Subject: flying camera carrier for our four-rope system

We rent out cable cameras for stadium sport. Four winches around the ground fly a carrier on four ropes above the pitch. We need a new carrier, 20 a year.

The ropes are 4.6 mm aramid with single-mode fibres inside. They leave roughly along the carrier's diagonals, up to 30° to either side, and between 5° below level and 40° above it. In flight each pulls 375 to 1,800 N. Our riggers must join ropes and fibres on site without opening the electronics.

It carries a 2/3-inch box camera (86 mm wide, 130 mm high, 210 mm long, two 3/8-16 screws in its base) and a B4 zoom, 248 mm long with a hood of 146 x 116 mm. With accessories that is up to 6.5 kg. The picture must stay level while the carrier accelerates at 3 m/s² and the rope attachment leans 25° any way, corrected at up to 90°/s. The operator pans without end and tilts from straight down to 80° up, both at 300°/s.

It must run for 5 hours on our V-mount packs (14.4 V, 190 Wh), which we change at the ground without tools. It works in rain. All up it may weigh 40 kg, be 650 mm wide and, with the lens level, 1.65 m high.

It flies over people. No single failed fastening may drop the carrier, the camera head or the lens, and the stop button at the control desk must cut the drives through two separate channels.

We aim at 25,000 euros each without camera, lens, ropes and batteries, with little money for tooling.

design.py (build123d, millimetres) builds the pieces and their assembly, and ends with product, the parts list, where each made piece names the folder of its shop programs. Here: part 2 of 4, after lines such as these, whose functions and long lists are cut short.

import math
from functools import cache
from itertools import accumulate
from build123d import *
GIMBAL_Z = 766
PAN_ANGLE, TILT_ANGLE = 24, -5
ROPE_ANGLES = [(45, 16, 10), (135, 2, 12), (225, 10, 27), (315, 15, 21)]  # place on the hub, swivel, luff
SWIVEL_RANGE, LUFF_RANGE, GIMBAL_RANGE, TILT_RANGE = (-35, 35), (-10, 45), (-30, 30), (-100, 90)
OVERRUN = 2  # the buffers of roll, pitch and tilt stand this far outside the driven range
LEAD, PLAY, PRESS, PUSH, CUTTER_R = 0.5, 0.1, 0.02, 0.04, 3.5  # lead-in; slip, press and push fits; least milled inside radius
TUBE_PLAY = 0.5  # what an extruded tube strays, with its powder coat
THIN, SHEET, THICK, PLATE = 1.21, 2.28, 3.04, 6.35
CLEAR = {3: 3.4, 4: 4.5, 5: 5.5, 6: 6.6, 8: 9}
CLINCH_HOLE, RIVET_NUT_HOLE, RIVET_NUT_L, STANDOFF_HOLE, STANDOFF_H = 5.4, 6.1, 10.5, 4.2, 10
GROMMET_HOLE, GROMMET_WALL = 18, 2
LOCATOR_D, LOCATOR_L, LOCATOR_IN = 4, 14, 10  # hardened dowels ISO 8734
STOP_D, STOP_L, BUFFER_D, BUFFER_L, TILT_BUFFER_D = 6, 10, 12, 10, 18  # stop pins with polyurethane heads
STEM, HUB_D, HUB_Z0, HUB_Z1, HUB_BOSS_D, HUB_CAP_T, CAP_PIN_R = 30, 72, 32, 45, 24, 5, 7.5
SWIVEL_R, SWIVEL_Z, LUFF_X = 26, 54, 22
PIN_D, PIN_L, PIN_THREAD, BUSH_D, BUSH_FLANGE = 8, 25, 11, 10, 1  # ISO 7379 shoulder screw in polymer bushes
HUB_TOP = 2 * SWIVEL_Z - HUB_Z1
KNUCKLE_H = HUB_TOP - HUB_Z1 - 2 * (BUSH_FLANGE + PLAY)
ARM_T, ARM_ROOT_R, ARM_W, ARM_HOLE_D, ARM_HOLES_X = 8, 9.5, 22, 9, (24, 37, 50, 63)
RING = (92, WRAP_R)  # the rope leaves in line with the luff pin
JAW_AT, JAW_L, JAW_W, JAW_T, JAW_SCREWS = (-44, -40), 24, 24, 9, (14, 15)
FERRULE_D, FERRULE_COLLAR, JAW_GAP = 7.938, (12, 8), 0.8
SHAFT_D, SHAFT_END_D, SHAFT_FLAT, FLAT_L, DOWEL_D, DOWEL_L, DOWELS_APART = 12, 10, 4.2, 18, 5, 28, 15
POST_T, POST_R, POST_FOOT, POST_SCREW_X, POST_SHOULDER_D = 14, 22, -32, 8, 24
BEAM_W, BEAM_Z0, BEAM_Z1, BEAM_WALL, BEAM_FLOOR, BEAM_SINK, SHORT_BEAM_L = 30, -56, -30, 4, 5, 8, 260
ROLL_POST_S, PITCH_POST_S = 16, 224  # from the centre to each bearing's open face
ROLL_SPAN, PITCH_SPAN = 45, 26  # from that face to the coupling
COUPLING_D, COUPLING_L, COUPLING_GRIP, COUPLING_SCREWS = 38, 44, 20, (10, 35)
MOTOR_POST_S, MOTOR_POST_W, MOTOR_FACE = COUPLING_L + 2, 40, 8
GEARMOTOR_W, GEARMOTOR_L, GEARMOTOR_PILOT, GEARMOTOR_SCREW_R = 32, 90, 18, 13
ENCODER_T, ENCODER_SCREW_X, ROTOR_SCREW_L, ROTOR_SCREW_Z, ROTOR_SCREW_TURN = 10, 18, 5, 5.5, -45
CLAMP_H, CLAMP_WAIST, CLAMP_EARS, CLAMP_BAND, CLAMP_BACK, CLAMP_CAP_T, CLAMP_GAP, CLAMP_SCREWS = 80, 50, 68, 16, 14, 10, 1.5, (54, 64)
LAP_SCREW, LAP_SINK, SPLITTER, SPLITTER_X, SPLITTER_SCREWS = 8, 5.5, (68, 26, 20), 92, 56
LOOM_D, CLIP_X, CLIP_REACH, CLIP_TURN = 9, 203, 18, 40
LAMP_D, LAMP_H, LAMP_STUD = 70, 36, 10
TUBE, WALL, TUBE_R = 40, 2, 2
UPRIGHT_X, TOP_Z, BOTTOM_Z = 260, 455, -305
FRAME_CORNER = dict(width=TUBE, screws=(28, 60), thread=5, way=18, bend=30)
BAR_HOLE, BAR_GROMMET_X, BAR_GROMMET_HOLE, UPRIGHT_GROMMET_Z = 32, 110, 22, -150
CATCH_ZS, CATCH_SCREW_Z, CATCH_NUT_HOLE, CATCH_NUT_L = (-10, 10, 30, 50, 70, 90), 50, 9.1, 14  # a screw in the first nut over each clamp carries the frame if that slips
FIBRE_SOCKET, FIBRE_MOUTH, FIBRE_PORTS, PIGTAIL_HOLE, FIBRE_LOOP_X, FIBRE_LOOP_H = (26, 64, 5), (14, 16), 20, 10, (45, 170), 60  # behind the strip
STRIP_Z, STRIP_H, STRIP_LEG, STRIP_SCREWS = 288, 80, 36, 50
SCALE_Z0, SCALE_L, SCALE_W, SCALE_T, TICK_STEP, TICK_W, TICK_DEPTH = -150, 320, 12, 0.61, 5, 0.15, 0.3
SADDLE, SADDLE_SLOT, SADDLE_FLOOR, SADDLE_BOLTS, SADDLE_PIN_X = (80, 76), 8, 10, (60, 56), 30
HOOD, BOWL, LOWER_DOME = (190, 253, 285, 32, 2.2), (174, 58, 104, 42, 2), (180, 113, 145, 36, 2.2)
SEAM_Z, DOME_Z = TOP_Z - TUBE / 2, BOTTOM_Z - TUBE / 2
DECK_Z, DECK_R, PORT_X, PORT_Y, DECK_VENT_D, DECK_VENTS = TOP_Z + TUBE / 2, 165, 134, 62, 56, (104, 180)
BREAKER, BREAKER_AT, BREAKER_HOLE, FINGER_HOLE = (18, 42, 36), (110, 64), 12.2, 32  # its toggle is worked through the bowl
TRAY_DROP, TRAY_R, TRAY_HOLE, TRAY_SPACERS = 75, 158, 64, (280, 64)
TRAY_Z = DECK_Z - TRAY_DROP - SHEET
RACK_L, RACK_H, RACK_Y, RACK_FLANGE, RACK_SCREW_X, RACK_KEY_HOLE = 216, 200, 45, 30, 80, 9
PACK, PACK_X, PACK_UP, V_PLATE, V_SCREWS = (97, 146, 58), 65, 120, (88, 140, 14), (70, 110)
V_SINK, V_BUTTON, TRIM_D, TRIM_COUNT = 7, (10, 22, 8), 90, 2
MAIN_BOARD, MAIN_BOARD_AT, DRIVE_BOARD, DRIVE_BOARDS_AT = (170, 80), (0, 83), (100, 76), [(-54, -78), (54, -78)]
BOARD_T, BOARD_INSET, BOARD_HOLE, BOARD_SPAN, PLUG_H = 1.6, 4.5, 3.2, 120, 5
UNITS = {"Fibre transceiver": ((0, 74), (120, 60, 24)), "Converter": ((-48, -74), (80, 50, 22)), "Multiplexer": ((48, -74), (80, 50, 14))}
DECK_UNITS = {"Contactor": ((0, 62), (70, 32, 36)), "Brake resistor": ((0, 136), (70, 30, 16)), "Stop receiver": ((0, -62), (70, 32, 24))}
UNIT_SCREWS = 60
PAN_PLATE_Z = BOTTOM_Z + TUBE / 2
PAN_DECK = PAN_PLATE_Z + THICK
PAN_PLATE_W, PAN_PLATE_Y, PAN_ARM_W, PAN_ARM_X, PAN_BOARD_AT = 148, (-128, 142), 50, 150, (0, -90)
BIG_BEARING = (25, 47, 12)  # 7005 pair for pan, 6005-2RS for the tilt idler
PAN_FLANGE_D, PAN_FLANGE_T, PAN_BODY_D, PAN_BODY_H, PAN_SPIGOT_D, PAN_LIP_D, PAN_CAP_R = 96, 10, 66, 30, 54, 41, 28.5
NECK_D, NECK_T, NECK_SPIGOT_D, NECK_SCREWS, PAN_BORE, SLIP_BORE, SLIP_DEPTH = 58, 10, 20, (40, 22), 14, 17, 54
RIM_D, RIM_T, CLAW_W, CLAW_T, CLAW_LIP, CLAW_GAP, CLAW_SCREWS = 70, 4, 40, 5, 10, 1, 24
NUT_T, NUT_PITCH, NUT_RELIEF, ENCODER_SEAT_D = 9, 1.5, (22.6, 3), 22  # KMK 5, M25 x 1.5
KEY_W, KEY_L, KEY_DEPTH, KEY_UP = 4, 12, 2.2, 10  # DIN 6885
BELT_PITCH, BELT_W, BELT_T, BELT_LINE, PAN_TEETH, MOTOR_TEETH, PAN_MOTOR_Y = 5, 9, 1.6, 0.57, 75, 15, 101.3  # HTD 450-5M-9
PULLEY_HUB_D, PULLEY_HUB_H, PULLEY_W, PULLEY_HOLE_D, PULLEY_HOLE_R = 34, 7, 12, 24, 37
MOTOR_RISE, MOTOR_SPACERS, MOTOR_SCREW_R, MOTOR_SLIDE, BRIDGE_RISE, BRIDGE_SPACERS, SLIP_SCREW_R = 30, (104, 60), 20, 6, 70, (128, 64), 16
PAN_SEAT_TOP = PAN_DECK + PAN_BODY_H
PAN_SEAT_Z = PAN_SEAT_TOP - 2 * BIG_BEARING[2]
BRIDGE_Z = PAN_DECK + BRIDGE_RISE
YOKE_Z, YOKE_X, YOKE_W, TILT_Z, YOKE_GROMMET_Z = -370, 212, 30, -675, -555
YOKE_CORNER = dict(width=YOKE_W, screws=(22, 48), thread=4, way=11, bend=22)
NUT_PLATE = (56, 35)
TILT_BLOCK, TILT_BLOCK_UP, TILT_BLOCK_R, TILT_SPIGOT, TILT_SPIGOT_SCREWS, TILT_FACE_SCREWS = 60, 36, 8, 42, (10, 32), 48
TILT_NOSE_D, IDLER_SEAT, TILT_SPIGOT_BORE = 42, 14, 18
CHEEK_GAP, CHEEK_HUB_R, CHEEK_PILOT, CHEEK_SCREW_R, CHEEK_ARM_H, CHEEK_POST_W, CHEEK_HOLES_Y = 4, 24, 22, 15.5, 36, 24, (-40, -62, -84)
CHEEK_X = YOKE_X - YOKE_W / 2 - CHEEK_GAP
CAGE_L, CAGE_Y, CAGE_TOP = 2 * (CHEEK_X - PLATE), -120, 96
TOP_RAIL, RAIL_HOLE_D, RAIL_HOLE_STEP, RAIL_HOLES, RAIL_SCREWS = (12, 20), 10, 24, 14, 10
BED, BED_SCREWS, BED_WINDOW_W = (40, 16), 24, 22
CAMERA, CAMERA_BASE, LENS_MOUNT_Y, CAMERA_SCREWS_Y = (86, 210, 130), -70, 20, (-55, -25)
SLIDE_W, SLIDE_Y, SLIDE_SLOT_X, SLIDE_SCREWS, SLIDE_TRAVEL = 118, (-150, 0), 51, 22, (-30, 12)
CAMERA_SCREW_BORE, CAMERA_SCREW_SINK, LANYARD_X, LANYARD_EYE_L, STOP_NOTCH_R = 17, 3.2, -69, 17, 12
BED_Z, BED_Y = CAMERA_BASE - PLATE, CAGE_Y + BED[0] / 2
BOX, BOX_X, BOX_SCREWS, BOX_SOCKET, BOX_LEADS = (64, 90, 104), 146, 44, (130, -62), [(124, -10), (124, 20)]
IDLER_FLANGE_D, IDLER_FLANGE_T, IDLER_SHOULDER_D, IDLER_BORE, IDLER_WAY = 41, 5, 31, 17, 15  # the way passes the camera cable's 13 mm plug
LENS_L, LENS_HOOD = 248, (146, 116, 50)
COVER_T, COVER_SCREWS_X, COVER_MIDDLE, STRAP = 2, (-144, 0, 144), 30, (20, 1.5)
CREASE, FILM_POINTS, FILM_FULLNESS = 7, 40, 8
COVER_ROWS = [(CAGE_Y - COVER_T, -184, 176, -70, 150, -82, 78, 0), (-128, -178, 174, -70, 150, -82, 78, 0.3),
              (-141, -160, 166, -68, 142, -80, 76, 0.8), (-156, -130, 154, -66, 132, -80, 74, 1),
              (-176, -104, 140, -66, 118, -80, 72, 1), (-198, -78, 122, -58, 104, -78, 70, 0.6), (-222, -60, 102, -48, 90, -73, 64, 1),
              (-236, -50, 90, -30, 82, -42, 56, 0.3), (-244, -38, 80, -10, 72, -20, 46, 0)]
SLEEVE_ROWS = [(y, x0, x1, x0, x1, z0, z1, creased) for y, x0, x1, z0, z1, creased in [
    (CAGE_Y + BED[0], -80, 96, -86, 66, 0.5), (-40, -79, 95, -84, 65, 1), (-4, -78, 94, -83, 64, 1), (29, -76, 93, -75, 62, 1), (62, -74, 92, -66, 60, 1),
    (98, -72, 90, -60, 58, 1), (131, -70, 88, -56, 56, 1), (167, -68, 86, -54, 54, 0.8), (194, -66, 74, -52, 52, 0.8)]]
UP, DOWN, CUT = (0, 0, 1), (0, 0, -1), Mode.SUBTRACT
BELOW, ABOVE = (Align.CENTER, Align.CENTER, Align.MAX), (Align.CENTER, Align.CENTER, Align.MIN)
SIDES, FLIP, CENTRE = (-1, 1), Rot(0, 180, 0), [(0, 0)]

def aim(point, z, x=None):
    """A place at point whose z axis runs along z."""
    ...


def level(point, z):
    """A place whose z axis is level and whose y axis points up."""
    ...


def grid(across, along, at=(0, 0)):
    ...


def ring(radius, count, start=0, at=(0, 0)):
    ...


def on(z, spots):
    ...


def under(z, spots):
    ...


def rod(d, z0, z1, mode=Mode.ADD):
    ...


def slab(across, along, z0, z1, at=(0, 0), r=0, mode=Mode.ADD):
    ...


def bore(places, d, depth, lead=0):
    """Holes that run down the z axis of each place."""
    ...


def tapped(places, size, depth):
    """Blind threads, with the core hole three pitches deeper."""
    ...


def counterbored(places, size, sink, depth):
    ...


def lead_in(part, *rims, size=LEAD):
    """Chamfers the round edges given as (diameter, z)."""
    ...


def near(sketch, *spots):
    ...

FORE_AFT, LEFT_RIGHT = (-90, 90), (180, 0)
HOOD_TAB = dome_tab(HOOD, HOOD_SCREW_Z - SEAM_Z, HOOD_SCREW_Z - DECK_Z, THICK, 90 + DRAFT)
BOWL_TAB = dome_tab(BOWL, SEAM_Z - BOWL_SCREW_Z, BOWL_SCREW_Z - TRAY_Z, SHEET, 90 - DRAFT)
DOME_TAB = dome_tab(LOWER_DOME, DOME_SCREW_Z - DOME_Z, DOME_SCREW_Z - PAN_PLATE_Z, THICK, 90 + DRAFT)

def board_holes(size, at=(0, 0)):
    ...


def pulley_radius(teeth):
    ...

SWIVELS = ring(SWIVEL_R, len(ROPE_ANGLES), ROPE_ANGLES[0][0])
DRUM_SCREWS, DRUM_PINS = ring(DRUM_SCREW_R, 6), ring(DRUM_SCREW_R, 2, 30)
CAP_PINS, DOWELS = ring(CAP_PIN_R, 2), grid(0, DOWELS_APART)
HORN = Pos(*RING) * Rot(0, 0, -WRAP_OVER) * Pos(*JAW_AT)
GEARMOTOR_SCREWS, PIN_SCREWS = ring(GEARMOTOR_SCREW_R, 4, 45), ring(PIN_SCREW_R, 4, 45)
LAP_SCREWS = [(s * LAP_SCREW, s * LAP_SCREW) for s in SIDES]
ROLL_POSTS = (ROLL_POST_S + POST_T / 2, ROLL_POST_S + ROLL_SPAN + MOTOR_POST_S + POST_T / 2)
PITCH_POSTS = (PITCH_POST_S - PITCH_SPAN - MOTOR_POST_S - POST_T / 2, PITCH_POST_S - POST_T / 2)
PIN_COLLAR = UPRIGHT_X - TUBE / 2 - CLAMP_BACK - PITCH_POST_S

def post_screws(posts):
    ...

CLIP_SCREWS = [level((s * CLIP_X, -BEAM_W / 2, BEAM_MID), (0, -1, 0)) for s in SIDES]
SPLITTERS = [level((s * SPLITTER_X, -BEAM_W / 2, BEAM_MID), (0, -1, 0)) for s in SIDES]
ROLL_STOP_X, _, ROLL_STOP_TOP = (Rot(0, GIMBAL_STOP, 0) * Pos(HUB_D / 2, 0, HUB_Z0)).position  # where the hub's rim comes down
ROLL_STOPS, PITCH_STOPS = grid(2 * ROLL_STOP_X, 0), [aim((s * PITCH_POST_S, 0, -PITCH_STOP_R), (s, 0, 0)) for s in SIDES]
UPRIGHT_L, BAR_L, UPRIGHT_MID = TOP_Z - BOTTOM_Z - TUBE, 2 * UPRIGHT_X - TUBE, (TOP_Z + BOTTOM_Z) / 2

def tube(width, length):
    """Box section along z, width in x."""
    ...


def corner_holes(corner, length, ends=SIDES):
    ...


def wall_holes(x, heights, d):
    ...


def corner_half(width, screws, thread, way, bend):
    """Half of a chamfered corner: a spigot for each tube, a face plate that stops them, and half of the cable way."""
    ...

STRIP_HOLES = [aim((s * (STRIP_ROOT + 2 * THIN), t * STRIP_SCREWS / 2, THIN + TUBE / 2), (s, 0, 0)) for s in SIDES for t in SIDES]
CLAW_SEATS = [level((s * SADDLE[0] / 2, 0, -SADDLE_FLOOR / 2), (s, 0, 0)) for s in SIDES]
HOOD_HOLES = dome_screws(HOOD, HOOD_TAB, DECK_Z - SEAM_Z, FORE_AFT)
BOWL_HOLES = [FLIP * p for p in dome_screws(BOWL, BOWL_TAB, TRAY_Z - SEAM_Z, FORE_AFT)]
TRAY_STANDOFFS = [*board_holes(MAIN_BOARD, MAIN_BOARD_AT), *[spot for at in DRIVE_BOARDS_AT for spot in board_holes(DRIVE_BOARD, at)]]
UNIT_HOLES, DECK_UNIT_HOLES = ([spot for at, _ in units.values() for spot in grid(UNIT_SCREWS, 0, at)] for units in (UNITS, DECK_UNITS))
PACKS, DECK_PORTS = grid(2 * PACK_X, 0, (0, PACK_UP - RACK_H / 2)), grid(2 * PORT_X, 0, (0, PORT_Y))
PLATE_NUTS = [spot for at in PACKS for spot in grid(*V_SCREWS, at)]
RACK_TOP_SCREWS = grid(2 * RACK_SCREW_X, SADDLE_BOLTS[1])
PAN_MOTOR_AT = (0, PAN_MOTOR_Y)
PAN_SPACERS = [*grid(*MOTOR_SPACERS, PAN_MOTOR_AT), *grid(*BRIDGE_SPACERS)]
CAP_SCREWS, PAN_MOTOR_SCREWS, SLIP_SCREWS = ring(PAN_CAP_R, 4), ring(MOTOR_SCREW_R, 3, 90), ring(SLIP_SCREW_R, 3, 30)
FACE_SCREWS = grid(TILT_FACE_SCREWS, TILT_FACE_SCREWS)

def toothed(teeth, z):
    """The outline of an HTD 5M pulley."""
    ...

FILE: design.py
# ================================================================ Yoke

YOKE_BAR_L, YOKE_ARM_L = 2 * YOKE_X - YOKE_W, YOKE_Z - YOKE_W / 2 - TILT_Z - TILT_BLOCK_UP
YOKE_ARM_MID = TILT_Z + TILT_BLOCK_UP + YOKE_ARM_L / 2
TILT_STOPS = grid(0, TILT_FACE_SCREWS, (-TILT_FACE_SCREWS / 2, 0))  # ahead of the axis on the drive side, the lower one first


def make_yoke_bar():
    with BuildPart() as bar:
        tube(YOKE_W, YOKE_BAR_L)
        corner_holes(YOKE_CORNER, YOKE_BAR_L)
        wall_holes(YOKE_W / 2, [0], NECK_SPIGOT_D)
        bore([aim((YOKE_W / 2, y, z), (1, 0, 0)) for z, y in grid(*NECK_SCREWS)], CLEAR[5], WALL)
    return bar.part


def make_yoke_arm():
    with BuildPart() as arm:
        tube(YOKE_W, YOKE_ARM_L)
        corner_holes(YOKE_CORNER, YOKE_ARM_L, ends=[1])
        bore([aim((0, TUBE / 2, z - YOKE_ARM_L / 2), (0, 1, 0)) for z in TILT_SPIGOT_SCREWS], CLEAR[4], TUBE)
        wall_holes(YOKE_W / 2, [YOKE_GROMMET_Z - YOKE_ARM_MID], GROMMET_HOLE)
    return arm.part


def make_yoke_corner():
    return corner_half(**YOKE_CORNER)


def make_nut_plate():
    with BuildPart() as plate:
        slab(*NUT_PLATE, -PLATE, 0, r=4)
        bore(on(0, CENTRE), NECK_SPIGOT_D, PLATE)
        bore(on(0, grid(*NECK_SCREWS)), 5, PLATE)
    return plate.part


def spigot_screws(reach):
    return [aim((s * reach, TILT_BLOCK_UP + y, 0), (s, 0, 0)) for s in SIDES for y in TILT_SPIGOT_SCREWS]


def make_tilt_housing():
    half, wide, thick = YOKE_W / 2, TUBE - 2 * WALL - TUBE_PLAY, YOKE_W - 2 * WALL - TUBE_PLAY
    tip = aim((0, TILT_BLOCK_UP + TILT_SPIGOT, 0), (0, 1, 0), (1, 0, 0))
    with BuildPart() as housing:
        slab(TILT_BLOCK, TILT_BLOCK / 2 + TILT_BLOCK_UP, -half, half, at=(0, (TILT_BLOCK_UP - TILT_BLOCK / 2) / 2))
        fillet(housing.edges().filter_by(Axis.Z).group_by(Axis.Y)[0], TILT_BLOCK_R)
        with BuildSketch(Plane(tip)):
            RectangleRounded(wide, thick, 2)
        extrude(amount=-TILT_SPIGOT)
        chamfer(housing.edges().group_by(Axis.Y)[-1], LEAD)
        bore([tip], TILT_SPIGOT_BORE, TILT_SPIGOT - 2)
        bore(under(-half, CENTRE), BIG_BEARING[1] - PRESS, IDLER_SEAT, LEAD)
        bore(on(half, CENTRE), TILT_NOSE_D, YOKE_W, LEAD)
        tapped(on(half, FACE_SCREWS), 4, 12)
        bore(under(-half, TILT_STOPS), STOP_D - PRESS, STOP_L + 1, LEAD)
        bore(spigot_screws(wide / 2), 4, wide / 2)
    return housing.part


# ================================================================ Cradle

CHEEK_SCREWS = ring(CHEEK_SCREW_R, 6)
RAIL_AT, BED_AT = (CAGE_Y + TOP_RAIL[0] / 2, CAGE_TOP - TOP_RAIL[1] / 2), (BED_Y, BED_Z - BED[1] / 2)
RAIL_ENDS, BED_ENDS = grid(0, RAIL_SCREWS, RAIL_AT), grid(BED_SCREWS, 0, BED_AT)
SLIDE_BOLTS, BOX_BOLTS = grid(2 * SLIDE_SLOT_X, SLIDE_SCREWS, (0, BED_Y)), grid(BOX_SCREWS, 0, (BOX_X, BED_Y))
COVER_SCREWS = [(x, RAIL_AT[1] + 3) for x in COVER_SCREWS_X]
IDLER_SEAT_Z, IDLER_END = CHEEK_GAP + IDLER_SEAT - BIG_BEARING[2], CHEEK_GAP + YOKE_W + ENCODER_T


def make_idler_shaft():
    pilot, seat_end, end = CHEEK_PILOT - PLAY / 2, IDLER_SEAT_Z + BIG_BEARING[2] + 2, IDLER_END
    with BuildPart() as shaft:
        rod(pilot, -3, 0)
        rod(IDLER_FLANGE_D, 0, IDLER_FLANGE_T)
        rod(IDLER_SHOULDER_D, IDLER_FLANGE_T, IDLER_SEAT_Z)
        rod(BIG_BEARING[0], IDLER_SEAT_Z, seat_end)
        rod(ENCODER_SEAT_D, seat_end, end)
        rod(IDLER_BORE, -3, end, CUT)
        lead_in(shaft, (pilot, -3), (BIG_BEARING[0], seat_end), (ENCODER_SEAT_D, end), (IDLER_BORE, end))
        bore(under(0, CHEEK_SCREWS), 4, IDLER_SEAT_Z)
    return shaft.part


def stop_notches():
    """Where the cheek's arm meets a stop pin at each end of the tilt."""
    radius, ease = math.hypot(*TILT_STOPS[0]), STOP_NOTCH_R - TILT_BUFFER_D / 2
    return [Rot(0, 0, -end - s * (45 + OVERRUN)) * Pos(radius, s * ease) for s, end in zip(SIDES, TILT_RANGE)]


def make_cheek():
    foot, post = BED_Z - BED[1], CAGE_Y + CHEEK_POST_W
    with BuildPart() as cheek:
        with BuildSketch() as outline:
            Polygon((CAGE_Y, CAGE_TOP), (CAGE_Y, foot), (CAGE_Y + BED[0], foot), (CAGE_Y + BED[0], -CHEEK_ARM_H / 2), (0, -CHEEK_ARM_H / 2),
                    (0, CHEEK_ARM_H / 2), (post, CHEEK_ARM_H / 2), (post, CAGE_TOP), align=None)
            fillet(near(outline, (CAGE_Y + BED[0], -CHEEK_ARM_H / 2), (post, CHEEK_ARM_H / 2), (post, CAGE_TOP)), CHEEK_POST_W / 2)
            Circle(CHEEK_HUB_R)
            with Locations(*stop_notches()):
                Circle(STOP_NOTCH_R, mode=CUT)
        extrude(amount=PLATE)
        bore(on(PLATE, CENTRE), CHEEK_PILOT, PLATE)
        bore(on(PLATE, [(y, 0) for y in CHEEK_HOLES_Y]), 14, PLATE)
        bore(on(PLATE, [*CHEEK_SCREWS, *RAIL_ENDS]), CLEAR[4], PLATE)
        bore(on(PLATE, BED_ENDS), CLEAR[5], PLATE)
    return cheek.part


def cage_ends(spots, x):
    return [aim((s * x, y, z), (s, 0, 0)) for s in SIDES for y, z in spots]


def make_top_rail():
    behind = lambda spots: [aim((x, CAGE_Y, z), (0, -1, 0)) for x, z in spots]
    with BuildPart() as rail:
        slab(CAGE_L, TOP_RAIL[0], CAGE_TOP - TOP_RAIL[1], CAGE_TOP, at=(0, RAIL_AT[0]))
        bore(behind([((k - (RAIL_HOLES - 1) / 2) * RAIL_HOLE_STEP, RAIL_AT[1]) for k in range(RAIL_HOLES)]), RAIL_HOLE_D, TOP_RAIL[0])
        bore(behind(COVER_SCREWS), 3, TOP_RAIL[0])
        tapped(cage_ends(RAIL_ENDS, CAGE_L / 2), 4, 11.5)
    return rail.part


def make_camera_bed():
    with BuildPart() as bed:
        slab(CAGE_L, BED[0], BED_Z - BED[1], BED_Z, at=(0, BED_Y))
        for x, length in ((0, 2 * SLIDE_SLOT_X - 20), (-130, 74), (BOX_X, BOX_SCREWS - 16)):
            slab(length, BED_WINDOW_W, BED_Z - BED[1], BED_Z, at=(x, BED_Y), r=2 * CUTTER_R, mode=CUT)
        bore(on(BED_Z, [*SLIDE_BOLTS, (LANYARD_X, BED_Y)]), 5, BED[1])
        bore(on(BED_Z, BOX_BOLTS), CLEAR[5], BED[1])
        tapped(cage_ends(BED_ENDS, CAGE_L / 2), 5, 12)
    return bed.part


def make_camera_slide():
    """Its slots end where the lens hood still passes the yoke bar."""
    (y0, y1), (back, ahead), screws = SLIDE_Y, SLIDE_TRAVEL, [(0, y) for y in CAMERA_SCREWS_Y]
    with BuildPart() as slide:
        with BuildSketch():
            with Locations((0, (y0 + y1) / 2)):
                RectangleRounded(SLIDE_W, y1 - y0, 8)
            with Locations(*grid(2 * SLIDE_SLOT_X, 0, (0, BED_Y - (back + ahead) / 2))):
                SlotCenterToCenter(SLIDE_SCREWS + ahead - back, CLEAR[5], rotation=90, mode=CUT)
            with Locations((0, BED_Y)):
                RectangleRounded(60, 56, 10, mode=CUT)
        extrude(amount=PLATE)
        bore(on(PLATE, screws), 10, PLATE)  # for 3/8-16 camera screws
        bore(under(0, screws), CAMERA_SCREW_BORE, CAMERA_SCREW_SINK)
    return slide.part


def reach(row, middle, way):
    """How far a row's rounded trapezium reaches from its middle along way."""
    _, top0, top1, foot0, foot1, z0, z1, _ = row
    corners = [Vector(x - middle, z) for x, z in ((top1, z1), (top0, z1), (foot0, z0), (foot1, z0))]
    nearness = [way.cross(b - a).Z / a.cross(b).Z for a, b in zip(corners, corners[1:] + corners[:1])]
    return sum(max(n, 0) ** FILM_FULLNESS for n in nearness) ** (-1 / FILM_FULLNESS)


def film(rows, middle=0):
    """Rings of points on a rain cover's inner face, pushed out by turns as loose cloth creases. Each lies inside the next, so the pad draws out."""
    ribs = []
    for k, (c, s) in enumerate(ring(1, FILM_POINTS, 180 / FILM_POINTS)):
        way = Vector(1.4 * c, s).normalized()
        radii = accumulate((reach(row, middle, way) + row[-1] * CREASE * ((k * k + round(row[0]) * (k + 1)) % 7) / 6 for row in rows[::-1]), max)
        ribs.append([Vector(middle + r * way.X, row[0], r * way.Y) for r, row in zip(radii, rows[::-1])])
    return list(zip(*ribs))


def outer_film(rings, t):
    """The same rings, t further out; the first and the last stay in their planes."""
    outward = math.copysign(1, rings[0][0].Y - rings[-1][0].Y)

    def grown(i, k):
        fan = [rings[i + a][(k + b) % FILM_POINTS] - rings[i][k] if 0 <= i + a < len(rings) else None
               for a, b in ((0, 1), (1, 1), (1, 0), (0, -1), (-1, -1), (-1, 0))]
        normals = [a.cross(b).normalized() * a.get_angle(b) for a, b in zip(fan, fan[1:] + fan[:1]) if a is not None and b is not None]
        mean = sum(normals, Vector())
        way = Vector(mean.X, mean.Y * (0 < i < len(rings) - 1), mean.Z).normalized()
        return rings[i][k] + way * (outward * t * sum(n.length for n in normals) / mean.dot(way))
    return [[grown(i, k) for k in range(FILM_POINTS)] for i in range(len(rings))]


def facet(points):
    return Face(Wire.make_polygon(points))


def faceted(rings):
    """The solid whose skin runs in triangles from ring to ring."""
    faces = [facet(corners) for a, b in zip(rings, rings[1:]) for k in range(FILM_POINTS) for corners in ((a[k - 1], a[k], b[k]), (a[k - 1], b[k], b[k - 1]))]
    return Solid(Shell(faces + [facet(rings[0]), facet(rings[-1])]))


def make_body_cover():
    inner = film(COVER_ROWS, COVER_MIDDLE)
    outer = outer_film(inner, COVER_T)
    crown = [p - Vector(0, COVER_T, 0) for p in outer_film(inner, COVER_T / 6)[0]]
    with BuildPart() as cover:
        add(faceted([crown, *outer[1:]]))
        add(faceted(inner), mode=CUT)
    return cover.part


def make_cover_hem():
    """The body cover's flat front, with a window for camera and slide that the sleeve's collar encloses."""
    mouth, (low, high) = outer_film(film(COVER_ROWS, COVER_MIDDLE), COVER_T)[-1], (BED_Z, CAMERA_BASE + CAMERA[2])
    with BuildPart() as hem:
        with BuildSketch():
            with Locations((0, RAIL_AT[1])):
                RectangleRounded(CAGE_L, TOP_RAIL[1], 3)
            for edge in (mouth, sleeve_mouth()[1]):
                Polygon(*[(p.X, p.Z) for p in edge], align=None)
            with Locations((0, (low + high) / 2)):
                Rectangle(SLIDE_W + 2, high - low + 2, mode=CUT)
        extrude(amount=COVER_T)
        bore(on(COVER_T, COVER_SCREWS), CLEAR[3], COVER_T)
        bore(on(COVER_T, BOX_LEADS), 7, COVER_T)
    return hem.part


def hood_row(y):
    wide, high, _ = LENS_HOOD
    return y, -wide / 2, wide / 2, -wide / 2, wide / 2, -high / 2, high / 2, 0


CUFF_ROWS = [hood_row(LENS_MOUNT_Y + LENS_L - back) for back in (LENS_HOOD[2], STRAP[0] / 2)]


def cuff(y, more=0):
    """The section of the lens hood at y, or one that lies more outside it."""
    return facet(outer_film(film([hood_row(y + 1), hood_row(y)]), more)[0])


def make_lens_sleeve():
    inner = film(SLEEVE_ROWS + CUFF_ROWS)
    with BuildPart() as sleeve:
        add(faceted(outer_film(inner, COVER_T)))
        add(faceted(inner), mode=CUT)
    return sleeve.part


def sleeve_mouth():
    """The inner and the outer edge of the sleeve's rear end."""
    inner = film(SLEEVE_ROWS + CUFF_ROWS)
    return inner[-1], outer_film(inner, COVER_T)[-1]


def make_sleeve_collar():
    """Carries the sleeve on over the camera bed and under the top rail, to the body cover's front."""
    inner, outer = sleeve_mouth()
    with BuildPart() as collar:
        extrude(facet(outer), BED[0], dir=(0, -1, 0))
        extrude(facet(inner), BED[0], dir=(0, -1, 0), mode=CUT)
        split(bisect_by=Plane.XY.offset(BED_Z))
    return collar.part


# ================================================================ Bought parts, to their catalogue sizes

HEADS = {"ISO4762": {3: (5.5, 3, 2.5), 4: (7, 4, 3), 5: (8.5, 5, 4), 6: (10, 6, 5), 8: (13, 8, 6), 9.525: (16, 3, 5)},
         "ISO7380": {3: (5.7, 1.65, 2), 4: (7.6, 2.2, 2.5), 5: (9.5, 2.75, 3)}, "ISO10642": {4: (8.96, 2.48, 2.5)}}  # across, high, key
SCREWS = {
    "Cap screw": ("ISO4762", 6, 16), "Drum screw": ("ISO7380", 3, 14), "Jaw screw": ("ISO4762", 4, 25),
    "Encoder screw": ("ISO4762", 3, 12), "Gearmotor screw": ("ISO4762", 3, 10), "Post screw": ("ISO4762", 5, 25), "Lap screw": ("ISO4762", 5, 16),
    "Splitter screw": ("ISO4762", 3, 25), "Clip screw": ("ISO7380", 5, 10), "Pin screw": ("ISO10642", 4, 12), "Clamp screw": ("ISO4762", 5, 20),
    "Bar screw": ("ISO7380", 5, 10), "Upright screw": ("ISO7380", 5, 10), "Catch screw": ("ISO4762", 6, 12), "Socket screw": ("ISO7380", 4, 12),
    "Deck bolt": ("ISO4762", 6, 60), "Plate screw": ("ISO4762", 4, 12), "Rack screw": ("ISO4762", 4, 10), "Trim bolt": ("ISO4762", 8, 35),
    "Tray screw": ("ISO7380", 4, 10), "Foot screw": ("ISO7380", 4, 10), "Unit screw": ("ISO7380", 3, 8), "Board screw": ("ISO7380", 3, 6),
    "Pan bolt": ("ISO4762", 6, 60), "Retainer screw": ("ISO7380", 4, 10), "Pan motor screw": ("ISO7380", 5, 8), "Spacer screw": ("ISO7380", 4, 10),
    "Pan encoder screw": ("ISO4762", 4, 12), "Slip ring screw": ("ISO7380", 3, 6), "Dome screw": ("ISO7380", 4, 10),
    "Neck screw": ("ISO4762", 5, 20), "Yoke screw": ("ISO7380", 4, 10), "Tilt encoder screw": ("ISO4762", 4, 16), "Actuator screw": ("ISO4762", 4, 16),
    "Cheek screw": ("ISO4762", 4, 12), "Rail screw": ("ISO7380", 4, 16), "Bed screw": ("ISO7380", 5, 16), "Slide screw": ("ISO4762", 5, 16),
    "Box screw": ("ISO4762", 5, 25), "Cover screw": ("ISO7380", 3, 10), "Claw screw": ("ISO4762", 5, 16), "Lanyard screw": ("ISO7380", 5, 12),
}
SET_SCREW_L, MOTOR_SHAFT_D, MOTOR_SHAFT_FLAT, MOTOR_SHAFT_L = 12, 8, 3.3, 28
PAN_MOTOR_D, PAN_MOTOR_H, PAN_MOTOR_SHAFT, ACTUATOR_FLANGE, ACTUATOR_CAN = 90, 27, (10, 28), 6, (52, 31)


def hexagon(across, z0, z1, mode=Mode.ADD):
    with BuildSketch(Plane.XY.offset(z0)) as outline:
        RegularPolygon(across / 2, 6, major_radius=False)
    extrude(outline.sketch, z1 - z0, mode=mode)


@cache
def make_screw(standard, d, length):
    across, high, key = HEADS[standard][d]
    top = 0 if standard == "ISO10642" else high
    with BuildPart() as screw:
        rod(d, -length, 0)
        if standard == "ISO10642":
            Cone(d / 2, across / 2, high, align=BELOW)
        else:
            rod(across, 0, high)
            fillet(screw.edges().sort_by(Axis.Z)[-1], high * (0.1 if standard == "ISO4762" else 0.8))
        hexagon(key, top - 0.55 * high, top, CUT)
    return screw.part


def make_set_screw(d, length):
    with BuildPart() as screw:
        rod(d, -length, 0)
        hexagon(d / 2, -d / 2, 0, CUT)
    return screw.part


def make_shoulder_screw():
    with BuildPart() as screw:
        rod(13, 0, 5.5)
        rod(PIN_D - 0.04, -PIN_L, 0)
        rod(6, -PIN_L - PIN_THREAD, -PIN_L)
        lead_in(screw, (13, 5.5))
        hexagon(4, 2.5, 5.5, CUT)
    return screw.part


def make_thumb_screw(neck):
    with BuildPart() as screw:
        rod(4, -10, 0)
        rod(8, 0, neck + 3.5)
        rod(16, neck, neck + 3.5)
        lead_in(screw, (16, neck), (16, neck + 3.5))
    return screw.part


def make_nut(d, across, high, collar=0):
    with BuildPart() as nut:
        hexagon(across, 0, high)
        if collar:
            rod(across - 0.6, high, high + collar)
        rod(d, 0, high + collar, CUT)
    return nut.part


def make_sleeve(d, *steps):
    """Washers, bushes, rings and seals: a bore and (outside, from, to) steps."""
    with BuildPart() as sleeve:
        for outside, z0, z1 in steps:
            rod(outside, z0, z1)
        if d:
            rod(d, min(s[1] for s in steps), max(s[2] for s in steps), CUT)
    return sleeve.part


def make_bush(length):
    return make_sleeve(PIN_D + 0.03, (15, 0, BUSH_FLANGE), (BUSH_D, -length, 0))


def make_grommet(wall, hole=GROMMET_HOLE, inside=None):
    return make_sleeve(inside or hole - 2 * GROMMET_WALL, (hole + 5, 0, 2), (hole, -wall, 0), (hole + 3, -wall - 2, -wall))


def make_inner_ring(size):
    d, outside, width = size
    return make_sleeve(d, (d + 0.32 * (outside - d), 0, width))


def make_outer_ring(size):
    d, outside, width = size
    parting = d + 0.32 * (outside - d) + PLAY
    with BuildPart() as race:
        rod(outside, 0, width)
        rod(parting, 0, width, CUT)
        bore([*on(width, CENTRE), *under(0, CENTRE)], outside - 0.3 * (outside - d), 0.3)
    return race.part


def spacer_ends(length):
    return [*on(length, CENTRE), *under(0, CENTRE)]


def make_spacer(length):
    with BuildPart() as spacer:
        hexagon(7, 0, length)
        bore(spacer_ends(length), 4, 10)
    return spacer.part


def rotor_screw(radius, turn=0):
    """On the line of the set screw that locks an encoder's rotor; a hole in the case lets the key in."""
    return Rot(0, 0, turn) * aim((radius, 0, ROTOR_SCREW_Z), (1, 0, 0))


def make_encoder_rotor(seat, outside, turn=0):
    with BuildPart() as rotor:
        rod(outside, 1, ENCODER_T)
        rod(seat + PUSH, 1, ENCODER_T, CUT)
        bore([rotor_screw(outside / 2, turn)], 3, outside / 2)
    return rotor.part


def make_gimbal_encoder():
    with BuildPart() as case:
        rod(2 * POST_R, 0, ENCODER_T)
        rod(POST_SHOULDER_D, 0, ENCODER_T, CUT)
        counterbored(on(ENCODER_T, grid(2 * ENCODER_SCREW_X, 0)), 3, 3.5, ENCODER_T)
        bore([rotor_screw(POST_R, ROTOR_SCREW_TURN)], CLEAR[3], POST_R)
    return case.part


def make_head_encoder():
    with BuildPart() as case:
        slab(TILT_BLOCK, TILT_BLOCK, 0, ENCODER_T, r=TILT_BLOCK_R)
        rod(36, 0, ENCODER_T, CUT)
        counterbored(on(ENCODER_T, FACE_SCREWS), 4, 3.5, ENCODER_T)
        bore([rotor_screw(TILT_BLOCK / 2)], CLEAR[3], TILT_BLOCK / 2)
    return case.part


COUPLING_GRUBS = [aim((0, flat + SET_SCREW_L, z), (0, 1, 0)) for flat, z in zip((SHAFT_FLAT, MOTOR_SHAFT_FLAT), COUPLING_SCREWS)]


def make_coupling():
    """Hubs and spider as one solid"""
    with BuildPart() as coupling:
        rod(COUPLING_D - 6, 0, COUPLING_L)
        rod(COUPLING_D, COUPLING_L / 3, COUPLING_L - 4)
        lead_in(coupling, (COUPLING_D, COUPLING_L / 3), (COUPLING_D, COUPLING_L - 4), size=1)
        rod(SHAFT_END_D + 0.02, 0, COUPLING_GRIP + 1, CUT)
        rod(MOTOR_SHAFT_D + 0.02, 0, COUPLING_L, CUT)
        bore([aim((0, COUPLING_D / 2, z), (0, 1, 0)) for z in COUPLING_SCREWS], 5, COUPLING_D / 2)
    return coupling.part


def make_gearmotor():
    with BuildPart() as case:
        slab(GEARMOTOR_W, GEARMOTOR_W, 0, GEARMOTOR_L, r=4)
        rod(GEARMOTOR_PILOT - PLAY, -2, 0)
        rod(MOTOR_SHAFT_D + PLAY, -2, 14, CUT)
        bore(under(0, GEARMOTOR_SCREWS), 3, 7)
    return case.part


def flatted_shaft(d, flat, z0, z1, flat_from, flat_to):
    rod(d, z0, z1)
    slab(d, d, flat_from, flat_to, at=(0, flat + d / 2), mode=CUT)


def make_gearmotor_shaft():
    with BuildPart() as shaft:
        flatted_shaft(MOTOR_SHAFT_D, MOTOR_SHAFT_FLAT, -MOTOR_SHAFT_L, 13.9, -MOTOR_SHAFT_L, -12)
    return shaft.part


def make_lamp():
    with BuildPart() as lamp:
        rod(LAMP_D, 0, LAMP_H)
        fillet(lamp.edges().sort_by(Axis.Z)[-1], LAMP_H - 8)
        rod(6, -LAMP_STUD, 0)
    return lamp.part


def make_splitter():
    wide, high, deep = SPLITTER
    with BuildPart() as box:
        slab(wide, high, 0, deep, r=3)
        bore(on(deep, grid(SPLITTER_SCREWS, 0)), CLEAR[3], deep)
    return box.part


CLIP_EYE = (0, -CLIP_REACH, LOOM_D / 2 + 1)


def make_cable_clip():
    with BuildPart() as clip:
        slab(12, CLIP_REACH + 7, 0, 1, at=(0, (7 - CLIP_REACH) / 2))
        with Locations(CLIP_EYE):
            Cylinder(LOOM_D / 2 + 1, 12, rotation=(0, 90, 0))
            Cylinder(LOOM_D / 2, 12, rotation=(0, 90, 0), mode=CUT)
        bore(on(1, CENTRE), CLEAR[5], 1)
    return clip.part


def make_fibre_socket():
    wide, high, face = FIBRE_SOCKET
    with BuildPart() as socket:
        slab(wide, high, 0, face, r=6)
        rod(PIGTAIL_HOLE - 2 * PLAY, -2 * WALL, 0)
        with Locations(*on(face, grid(0, FIBRE_PORTS))):
            Cylinder(FIBRE_MOUTH[0] / 2, FIBRE_MOUTH[1], align=ABOVE)
        bore(on(face + FIBRE_MOUTH[1], grid(0, FIBRE_PORTS)), FIBRE_MOUTH[0] - 4, 10)
        bore(on(face, grid(0, STRIP_SCREWS)), CLEAR[4], face)
    return socket.part


def v_wedge(play, mode):
    """The V-mount wedge: a head behind a neck."""
    face = V_PLATE[2]
    for wider, z0, z1 in ((3, face - 6, face - 3 + play), (0, face - 3, face)):
        with BuildSketch(Plane.XY.offset(z0 - play)) as outline:
            Polygon((-10 - wider - play, -20), (10 + wider + play, -20), (20 + wider + play, 20), (-20 - wider - play, 20), align=None)
        extrude(outline.sketch, z1 - z0 + play, mode=mode)


def make_v_plate():
    """The button at its side draws the latch back."""
    wide, high, face = V_PLATE
    floor = face - 6 - PLAY
    with BuildPart() as plate:
        slab(wide, high, 0, face, r=6)
        slab(2 * V_BUTTON[0], V_BUTTON[1], (face - V_BUTTON[2]) / 2, (face + V_BUTTON[2]) / 2, at=(wide / 2, 30), r=3)
        v_wedge(PLAY, CUT)
        slab(50, 44, floor, face, at=(0, 42), mode=CUT)
        slab(16, 40, 0, floor, at=(0, 39), mode=CUT)
        slab(12, 40, floor - 1.5, floor, at=(0, 40 + PLAY))
        with BuildSketch(Plane.YZ):
            Polygon((20 + PLAY, floor), (26, floor), (21, floor + 0.8), (20 + PLAY, floor + 0.8), align=None)
        extrude(amount=6, both=True)
        counterbored(on(face, grid(*V_SCREWS)), 4, V_SINK, face)
    return plate.part


def make_battery():
    with BuildPart() as pack:
        slab(PACK[0], PACK[1], V_PLATE[2], V_PLATE[2] + PACK[2], r=8)
        chamfer(pack.edges().group_by(Axis.Z)[-1], 4)
        v_wedge(0, Mode.ADD)
    return pack.part


def make_breaker():
    with BuildPart() as breaker:
        slab(*BREAKER[:2], -BREAKER[2], 0, r=1)
        rod(12, 0, 10)
        rod(5, 10, 26)
    return breaker.part


def make_unit(name):
    wide, deep, high = (UNITS | DECK_UNITS)[name][1]
    with BuildPart() as unit:
        slab(wide, deep, -high, 0, r=3)
        bore(on(0, grid(UNIT_SCREWS, 0)), 3, 8)
    return unit.part


def make_lock_nut():
    """Its locking insert and grub screw are left out"""
    with BuildPart() as nut:
        rod(38, 0, NUT_T)
        rod(BIG_BEARING[0], 0, NUT_T, CUT)
        with PolarLocations(19, 4):
            Box(4, 5, NUT_T, align=ABOVE, mode=CUT)
    return nut.part


def make_key():
    with BuildPart() as key:
        with BuildSketch():
            SlotOverall(KEY_L, KEY_W, rotation=90)
        extrude(amount=KEY_W)
    return key.part


def make_pan_stator():
    with BuildPart() as stator:
        rod(PAN_MOTOR_D, -6, 0)
        rod(PAN_MOTOR_D - 12, 4 - PAN_MOTOR_H, -6)
        rod(22, 0, 2)
        rod(PAN_MOTOR_SHAFT[0] + PLAY, -PAN_MOTOR_H, 2, CUT)
        bore(on(0, PAN_MOTOR_SCREWS), 5, 7)
    return stator.part


def make_pan_rotor():
    d, length = PAN_MOTOR_SHAFT
    with BuildPart() as rotor:
        rod(PAN_MOTOR_D, -PAN_MOTOR_H, -7)
        rod(PAN_MOTOR_D - 11, 3.8 - PAN_MOTOR_H, -7, CUT)
        flatted_shaft(d, SHAFT_FLAT, -PAN_MOTOR_H, length, length - 10, length)
    return rotor.part


def make_motor_pulley():
    with BuildPart() as pulley:
        extrude(toothed(MOTOR_TEETH, 0), PULLEY_W)
        rod(28, -1, 0)
        rod(28, PULLEY_W, PULLEY_W + 1)
        rod(20, PULLEY_W + 1, PULLEY_W + 9)
        rod(PAN_MOTOR_SHAFT[0] + 0.02, -1, PULLEY_W + 9, CUT)
        bore([aim((0, 10, PULLEY_W + 5), (0, 1, 0))], 4, 10)
    return pulley.part


def make_belt():
    """The band of the belt, on the tips of both pulleys' teeth; its own teeth are left out"""
    with BuildPart() as belt:
        with BuildSketch():
            for grown, mode in ((BELT_T, Mode.ADD), (0, CUT)):
                big, small = pulley_radius(PAN_TEETH) + grown, pulley_radius(MOTOR_TEETH) + grown
                sine = (big - small) / PAN_MOTOR_Y
                cosine = math.sqrt(1 - sine**2)
                a, b = (big * cosine, big * sine), (small * cosine, PAN_MOTOR_Y + small * sine)
                with BuildLine():
                    Line(a, b)
                    ThreePointArc(b, (0, PAN_MOTOR_Y + small), (-b[0], b[1]))
                    Line((-b[0], b[1]), (-a[0], a[1]))
                    ThreePointArc((-a[0], a[1]), (0, -big), a)
                make_face(mode=mode)
        extrude(amount=BELT_W)
    return belt.part


SLIP_L = THICK + LEAD + SLIP_DEPTH - 1


def make_slip_ring():
    with BuildPart() as case:
        rod(15.5, -SLIP_L, 0)
        rod(40, 0, 2.5)
        rod(20, 2.5, 13)
        rod(8.1, -SLIP_L, -10, CUT)
        bore(on(2.5, SLIP_SCREWS), CLEAR[3], 2.5)
    return case.part


def make_actuator():
    d, length = ACTUATOR_CAN
    with BuildPart() as case:
        slab(TILT_BLOCK, TILT_BLOCK, 0, ACTUATOR_FLANGE, r=TILT_BLOCK_R)
        rod(d, ACTUATOR_FLANGE, length)
        rod(TILT_NOSE_D - PLAY / 2, 2 - YOKE_W, 0)
        lead_in(case, (d, length), size=2)
        rod(30 + PLAY, 2 - YOKE_W, -12, CUT)
        bore(on(ACTUATOR_FLANGE, FACE_SCREWS), CLEAR[4], ACTUATOR_FLANGE)
    return case.part


def make_actuator_output():
    with BuildPart() as output:
        rod(CHEEK_PILOT - PLAY / 2, -3, 0)
        rod(IDLER_FLANGE_D, 0, CHEEK_GAP + 1.9)
        rod(30, 0, CHEEK_GAP + YOKE_W - 12.1)
        bore(under(0, CHEEK_SCREWS), 4, CHEEK_GAP + 2)
    return output.part


def make_camera():
    """2/3-inch box camera; z runs along the lens from the face of its B4 mount."""
    wide, long, high = CAMERA
    with BuildPart() as camera:
        slab(wide, high, -long, -12, at=(0, CAMERA_BASE + high / 2), r=6)
        rod(76, -12, 0)
        rod(42, -10, 0, CUT)
        for x, y in grid(36, 40):
            with Locations((x, y + 10, -long)):
                Cylinder(7, 8, align=BELOW)
        bore([aim((0, CAMERA_BASE, y - LENS_MOUNT_Y), (0, -1, 0)) for y in CAMERA_SCREWS_Y], 9.525, 10)
    return camera.part


def make_lens():
    """14x wide zoom with its servo unit."""
    with BuildPart() as lens:
        rod(42, -9, 0)
        rod(68, 0, 180)
        rod(95, 172, LENS_L - 30)
        rod(80, LENS_L - 34, LENS_L - 30, CUT)
        rod(78, 92, 104)
        slab(14, 30, 92, 104, at=(-42, 0))
        slab(34, 66, 26, 150, at=(-65, 0), r=12)
    return lens.part


def make_lens_hood():
    back = LENS_L - LENS_HOOD[2]
    with BuildPart() as hood:
        for more, z, mode in ((0, back, Mode.ADD), (-3, back + 14, CUT)):
            extrude(Rot(90, 0, 0) * cuff(z, more), LENS_L - z, dir=UP, mode=mode)
        rod(95, 0, LENS_L, CUT)
    return hood.part


def make_strap():
    """Wound half on the sleeve's cuff and half on the lens hood."""
    with BuildPart() as strap:
        for more, width, mode in ((COVER_T + STRAP[1], STRAP[0], Mode.ADD), (COVER_T, STRAP[0] / 2, CUT), (0, STRAP[0], CUT)):
            extrude(cuff(LENS_MOUNT_Y + LENS_L - STRAP[0], more), width, dir=(0, 1, 0), mode=mode)
    return strap.part


def make_lanyard_eye():
    with BuildPart() as eye:
        rod(10, 0, 2)
        slab(3, 6, 0, 2, at=(0, 6))
        with Locations(aim((0, 6, 2), (0, 1, 0))):
            Cylinder(2, LANYARD_EYE_L - 6, align=ABOVE)
        rod(5.3, 0, 2, CUT)
    return eye.part

BOX_MOUTH = level((BOX_SOCKET[0], CAGE_Y + 2 + BOX[1] + 6, BOX_SOCKET[1]), (0, 1, 0))


def make_interface_box():
    wide, deep, high = BOX
    with BuildPart() as box:
        slab(wide, deep, BED_Z, BED_Z + high, at=(BOX_X, CAGE_Y + 2 + deep / 2), r=6)
        with Locations(BOX_MOUTH):
            Cylinder(8, 6, align=BELOW)
        bore([BOX_MOUTH], 11, 6)
        bore(under(BED_Z, BOX_BOLTS), 5, 12)
    return box.part


# ================================================================ Where each copy stands

FRAME = Pos(0, 0, GIMBAL_Z)
YOKE = FRAME * Rot(0, 0, PAN_ANGLE)
TILT_AXIS = YOKE * Pos(0, 0, TILT_Z)
CRADLE = TILT_AXIS * Rot(TILT_ANGLE, 0, 0)


def each(frames, places):
    """Every place within every frame."""
    return [frame * place for frame in (frames if isinstance(frames, list) else [frames]) for place in places]


def z_at(*heights):
    return [Pos(0, 0, z) for z in heights]


def corner_halves(frame, x, z, leg):
    """Front and back half of the corners at both ends of a bar; the second leg points up (1) or down (-1)."""
    return [frame * aim((s * x, t * TUBE_PLAY / 2, z), (0, t, 0), (-s, 0, 0) if s * leg * t > 0 else (0, 0, leg)) for s in SIDES for t in SIDES]


def corner_screws(frame, corner, x, z, leg):
    """Screws in the bar (leg 0) or in the tubes that rise (1) or hang (-1) from its corners."""
    return [frame * aim((s * (x - (0 if leg else d)), t * TUBE / 2, z + leg * d), (0, t, 0)) for s in SIDES for t in SIDES for d in corner["screws"]]


KNUCKLES = [FRAME * Rot(0, 0, place) * Pos(SWIVEL_R, 0, SWIVEL_Z) * Rot(0, 0, swivel) for place, swivel, _ in ROPE_ANGLES]
LUFF_AXES = each(KNUCKLES, [Pos(LUFF_X, 0, 0) * Rot(90, 0, 0)])
LUFF_PINS = [axis * FLIP if k % 2 else axis for k, axis in enumerate(LUFF_AXES)]  # the nuts point away from the pitch motors
ARMS = [axis * Rot(0, 0, luff) for axis, (_, _, luff) in zip(LUFF_AXES, ROPE_ANGLES)]
HORNS = each(ARMS, [HORN * Pos(0, 0, ARM_T / 2 + JAW_T + JAW_GAP / 2)])
ROLL_SEATS = [FRAME * level((0, s * ROLL_POST_S, 0), (0, s, 0)) for s in SIDES]
PITCH_SEATS = [FRAME * level((s * PITCH_POST_S, 0, 0), (-s, 0, 0)) for s in SIDES]
SEATS = ROLL_SEATS + PITCH_SEATS
COUPLINGS = each(ROLL_SEATS, z_at(ROLL_SPAN)) + each(PITCH_SEATS, z_at(PITCH_SPAN))
MOTOR_POSTS = each(COUPLINGS, z_at(MOTOR_POST_S))
GEARMOTORS = each(MOTOR_POSTS, z_at(MOTOR_FACE))
GIMBAL_ENCODERS = each([ROLL_SEATS[1], PITCH_SEATS[0]], z_at(POST_T))
SHORT_BEAM, LAMP = FRAME * Rot(0, 0, 90), FRAME * Pos(0, 0, BEAM_Z0) * FLIP
CLAMPS = [FRAME * level((s * UPRIGHT_X, 0, 0), (s, 0, 0)) for s in SIDES]
UPRIGHTS = [FRAME * Rot(0, 0, turn) * Pos(UPRIGHT_X, 0, UPRIGHT_MID) for turn in LEFT_RIGHT]
CLIPS = [FRAME * screw * Rot(0, 0, -s * CLIP_TURN) for s, screw in zip(SIDES, CLIP_SCREWS)]
INNER_FACES = [FRAME * level((s * (UPRIGHT_X - TUBE / 2), 0, 0), (-s, 0, 0)) for s in SIDES]
FIBRE_SOCKETS = each(INNER_FACES, [Pos(0, STRIP_Z)])
CROSSBARS = [FRAME * aim((0, 0, z), (1, 0, 0), (0, 0, inward)) for z, inward in ((TOP_Z, -1), (BOTTOM_Z, 1))]
STRIP = FRAME * level((0, -TUBE / 2 - THIN, STRIP_Z), (0, 1, 0))
DECK, TRAY, PAN_PLATE, BRIDGE = each(FRAME, z_at(DECK_Z, TRAY_Z, PAN_PLATE_Z, BRIDGE_Z))
RACK_WALLS = [DECK * level((0, s * RACK_Y, THICK + RACK_H / 2), (0, -s, 0)) for s in SIDES]
RACK_TOP, V_PLATES = DECK * Pos(0, 0, THICK + RACK_H), each(RACK_WALLS, under(0, PACKS))
HOOD_AT, BOWL_AT, DOME_AT = FRAME * Pos(0, 0, SEAM_Z), FRAME * Pos(0, 0, SEAM_Z) * FLIP, FRAME * Pos(0, 0, DOME_Z)
MAIN = TRAY * Pos(*MAIN_BOARD_AT, STANDOFF_H)
DRIVES = [*each(TRAY, on(STANDOFF_H, DRIVE_BOARDS_AT)), PAN_PLATE * Pos(*PAN_BOARD_AT, STANDOFF_H) * Rot(0, 0, 180)]
SADDLES = each(FRAME, z_at(TOP_Z - TUBE / 2, BOTTOM_Z - TUBE / 2))
CLAWS = each(SADDLES[1], CLAW_SEATS)
PAN_MOTOR = FRAME * Pos(*PAN_MOTOR_AT, PAN_DECK + MOTOR_RISE)
MOTOR_PULLEY = FRAME * Pos(*PAN_MOTOR_AT, PAN_SEAT_TOP + PULLEY_HUB_H)
PAN_BEARINGS = each(FRAME, z_at(PAN_SEAT_Z, PAN_SEAT_Z + BIG_BEARING[2]))
YOKE_ARMS = [YOKE * Rot(0, 0, turn) * Pos(YOKE_X, 0, YOKE_ARM_MID) for turn in LEFT_RIGHT]
TILT_BLOCKS = [TILT_AXIS * level((s * YOKE_X, 0, 0), (s, 0, 0)) for s in SIDES]
ACTUATOR, TILT_ENCODER = each(TILT_BLOCKS, z_at(YOKE_W / 2))
PIVOTS = [CRADLE * level((s * CHEEK_X, 0, 0), (s, 0, 0)) for s in SIDES]
LENS, HEM = CRADLE * level((0, LENS_MOUNT_Y, 0), (0, 1, 0)), CRADLE * level((0, CAGE_Y, 0), (0, -1, 0))


def tab_nuts(sheet, tab, t, turns):
    return [sheet * Rot(0, 0, turn) * tab[3] * Pos(0, 0, -t) * FLIP for turn in turns]


AT = {
    # Rope junction
    "Hub": [FRAME], "Hub cap": each(FRAME, z_at(HUB_TOP)), "Cap screw": each(FRAME, z_at(HUB_TOP + HUB_CAP_T)),
    "Swivel pin": each(FRAME, on(HUB_TOP + HUB_CAP_T, SWIVELS)), "Cap pin": each(FRAME, on(HUB_TOP - LOCATOR_IN, CAP_PINS)),
    "Knuckle": KNUCKLES, "Swivel bush": each(KNUCKLES, [*on(KNUCKLE_H / 2, CENTRE), *under(-KNUCKLE_H / 2, CENTRE)]),
    "Luff pin": each(LUFF_PINS, z_at(PIN_L / 2)), "Luff washer": each(LUFF_PINS, under(-PIN_L / 2, CENTRE)),
    "Luff nut": each(LUFF_PINS, under(-PIN_L / 2 - 1.6, CENTRE)),
    "Rope arm": ARMS, "Luff bush": each(ARMS, [*on(ARM_T / 2, CENTRE), *under(-ARM_T / 2, CENTRE)]),
    "Rope drum": each(ARMS, on(ARM_T / 2, [RING])), "Drum screw": each(each(ARMS, [Pos(*RING)]), under(-ARM_T / 2, DRUM_SCREWS)),
    "Drum pin": each(each(ARMS, [Pos(*RING)]), on(-ARM_T / 2, DRUM_PINS)), "Rope ferrule": each(HORNS, [aim((-JAW_L / 2, 0, 0), (-1, 0, 0))]),
    "Rope jaw": each(HORNS, [*on(-JAW_GAP / 2, CENTRE), *under(JAW_GAP / 2, CENTRE)]), "Jaw screw": each(HORNS, on(JAW_GAP / 2 + JAW_T, grid(*JAW_SCREWS))),
    "Roll shaft": [FRAME * level((0, 0, 0), (0, 1, 0))], "Dowel": each(FRAME, on(-DOWEL_L / 2, DOWELS)), "Shim": each(ROLL_SEATS, z_at(-1)),
    # Gimbal: the two roll stations, then the two pitch stations
    "Gimbal inner ring": SEATS, "Gimbal outer ring": SEATS, "Bearing post": SEATS,
    "Gimbal encoder": GIMBAL_ENCODERS, "Gimbal encoder rotor": GIMBAL_ENCODERS,
    "Encoder screw": each(GIMBAL_ENCODERS, on(ENCODER_T - 3.5, grid(2 * ENCODER_SCREW_X, 0))),
    "Rotor screw": each(GIMBAL_ENCODERS, [rotor_screw(SHAFT_D / 2 + ROTOR_SCREW_L, ROTOR_SCREW_TURN)])
    + each([BRIDGE * FLIP, TILT_ENCODER], [rotor_screw(ENCODER_SEAT_D / 2 + ROTOR_SCREW_L)]),  # roll, pitch, pan, tilt
    "Coupling": COUPLINGS, "Coupling screw": each(COUPLINGS, COUPLING_GRUBS),
    "Motor post": MOTOR_POSTS, "Gearmotor": GEARMOTORS, "Gearmotor shaft": GEARMOTORS, "Gearmotor screw": each(MOTOR_POSTS, under(3, GEARMOTOR_SCREWS)),
    "Long beam": [FRAME], "Short beam": [SHORT_BEAM], "Lap screw": each(FRAME, under(BEAM_Z0 + LAP_SINK, LAP_SCREWS)),
    "Post screw": each(SHORT_BEAM, under(BEAM_Z0 + BEAM_SINK, post_screws(ROLL_POSTS))) + each(FRAME, under(BEAM_Z0 + BEAM_SINK, post_screws(PITCH_POSTS))),
    "Lamp": [LAMP], "Roll stop": each(FRAME, on(ROLL_STOP_TOP - BUFFER_L, ROLL_STOPS)), "Stop nut": each(FRAME, on(BEAM_Z1, ROLL_STOPS)), "Pitch stop": each(FRAME, PITCH_STOPS),
    "Splitter": each(FRAME, SPLITTERS), "Splitter screw": each(each(FRAME, SPLITTERS), on(SPLITTER[2], grid(SPLITTER_SCREWS, 0))),
    "Cable clip": CLIPS, "Clip screw": each(CLIPS, z_at(1)),
    "Pitch pin": PITCH_SEATS, "Pin screw": each(PITCH_SEATS, on(-PIN_COLLAR, PIN_SCREWS)),
    "Clamp block": CLAMPS, "Clamp cap": each(CLAMPS, z_at(TUBE / 2)), "Clamp screw": each(CLAMPS, on(TUBE / 2 + CLAMP_CAP_T / 2, grid(*CLAMP_SCREWS))),
    # Frame: top, then bottom
    "Upright": UPRIGHTS, "Crossbar": CROSSBARS, "Scale strip": each(CLAMPS, [Pos(0, SCALE_Z0, TUBE / 2)]),
    "Frame corner": corner_halves(FRAME, UPRIGHT_X, TOP_Z, -1) + corner_halves(FRAME, UPRIGHT_X, BOTTOM_Z, 1),
    "Bar screw": [p for z in (TOP_Z, BOTTOM_Z) for p in corner_screws(FRAME, FRAME_CORNER, UPRIGHT_X, z, 0)],
    "Upright screw": [p for z, leg in ((TOP_Z, -1), (BOTTOM_Z, 1)) for p in corner_screws(FRAME, FRAME_CORNER, UPRIGHT_X, z, leg)],
    "Upright grommet": each(UPRIGHTS, [aim((-TUBE / 2, 0, UPRIGHT_GROMMET_Z - UPRIGHT_MID), (-1, 0, 0))]),
    "Bar grommet": each(CROSSBARS, [aim((TUBE / 2, 0, s * BAR_GROMMET_X), (1, 0, 0)) for s in SIDES]),
    "Cross strip": [STRIP], "Strip screw": each(STRIP, STRIP_HOLES), "Strip nut": each(each(STRIP, STRIP_HOLES), z_at(-THIN)), "Saddle": SADDLES,
    "Saddle pin": each(SADDLES, [Pos(SADDLE_PIN_X, 0, -LOCATOR_IN)]),
    "Catch nut": each(INNER_FACES, [Pos(0, z) for z in CATCH_ZS]), "Catch screw": each(INNER_FACES, [Pos(0, CATCH_SCREW_Z)]),
    "Fibre socket": FIBRE_SOCKETS, "Socket nut": each(FIBRE_SOCKETS, on(0, grid(0, STRIP_SCREWS))),
    "Socket screw": each(FIBRE_SOCKETS, on(FIBRE_SOCKET[2], grid(0, STRIP_SCREWS))),
    # Battery dome
    "Deck": [DECK], "Deck nut": tab_nuts(DECK, HOOD_TAB, THICK, FORE_AFT),
    "Clamp plate": each(DECK, z_at(THICK + SHEET)), "Deck bolt": each(DECK, on(THICK + SHEET + PLATE, grid(*SADDLE_BOLTS))),
    "Deck grommet": each(DECK, on(THICK, DECK_PORTS)), "Foot screw": each(DECK, on(THICK, grid(*TRAY_SPACERS))) + each(PAN_PLATE, under(0, PAN_SPACERS)),
    "Breaker": each(TRAY, under(SHEET, [BREAKER_AT])), "Breaker nut": each(TRAY, under(0, [BREAKER_AT])),
    "Rack wall": RACK_WALLS, "Rack nut": each(RACK_TOP, under(-SHEET, sorted(RACK_TOP_SCREWS, key=lambda spot: spot[1]))),
    "Plate nut": each(RACK_WALLS, on(SHEET, PLATE_NUTS)), "Battery plate": V_PLATES, "Plate screw": each(V_PLATES, on(V_PLATE[2] - V_SINK, grid(*V_SCREWS))), "Battery": V_PLATES,
    "Rack top": [RACK_TOP], "Rack screw": each(RACK_TOP, on(THICK, RACK_TOP_SCREWS)), "Trim bolt": [RACK_TOP * FLIP],
    "Trim weight": each(RACK_TOP, z_at(*[THICK + k * PLATE for k in range(TRIM_COUNT)])), "Trim nut": each(RACK_TOP, z_at(THICK + TRIM_COUNT * PLATE)),
    "Tray spacer": each(DECK, under(0, grid(*TRAY_SPACERS))), "Tray": [TRAY], "Tray screw": each(TRAY, under(0, grid(*TRAY_SPACERS))),
    "Tray nut": tab_nuts(TRAY, BOWL_TAB, SHEET, FORE_AFT),
    "Standoff": each(TRAY, on(0, TRAY_STANDOFFS)) + each(PAN_PLATE, on(0, board_holes(DRIVE_BOARD, PAN_BOARD_AT))),
    **{name: each(TRAY, on(0, [at])) for name, (at, _) in UNITS.items()}, **{name: each(DECK, on(0, [at])) for name, (at, _) in DECK_UNITS.items()},
    "Unit screw": each(TRAY, on(SHEET, UNIT_HOLES)) + each(DECK, on(THICK, DECK_UNIT_HOLES)),
    "Main board": [MAIN], "Drive board": DRIVES[:2], "Head board": DRIVES[2:],
    "Board screw": each(MAIN, on(BOARD_T, board_holes(MAIN_BOARD))) + each(DRIVES, on(BOARD_T, board_holes(DRIVE_BOARD))),
    "Hood": [HOOD_AT], "Bowl": [BOWL_AT], "Bowl grommet": each(BOWL_AT, z_at(BOWL[2] - PLAY)),
    "Thumb screw": each(HOOD_AT, HOOD_HOLES) + each(BOWL_AT, BOWL_HOLES),
    # Pan unit
    "Pan plate": [PAN_PLATE], "Pan plate nut": tab_nuts(PAN_PLATE, DOME_TAB, THICK, LEFT_RIGHT),
    "Pan housing": each(FRAME, z_at(PAN_DECK)), "Pan bolt": each(FRAME, on(PAN_DECK + PAN_FLANGE_T, grid(*SADDLE_BOLTS))),
    "Shaft seal": each(SADDLES[1], z_at(-SADDLE_FLOOR)), "Pan inner ring": PAN_BEARINGS, "Pan outer ring": PAN_BEARINGS,
    "Bearing cap": each(FRAME, z_at(PAN_SEAT_TOP)), "Retainer screw": each(FRAME, on(PAN_SEAT_TOP + THICK, CAP_SCREWS)),
    "Claw": CLAWS, "Claw screw": each(CLAWS, on(CLAW_T, grid(CLAW_SCREWS, 0))),
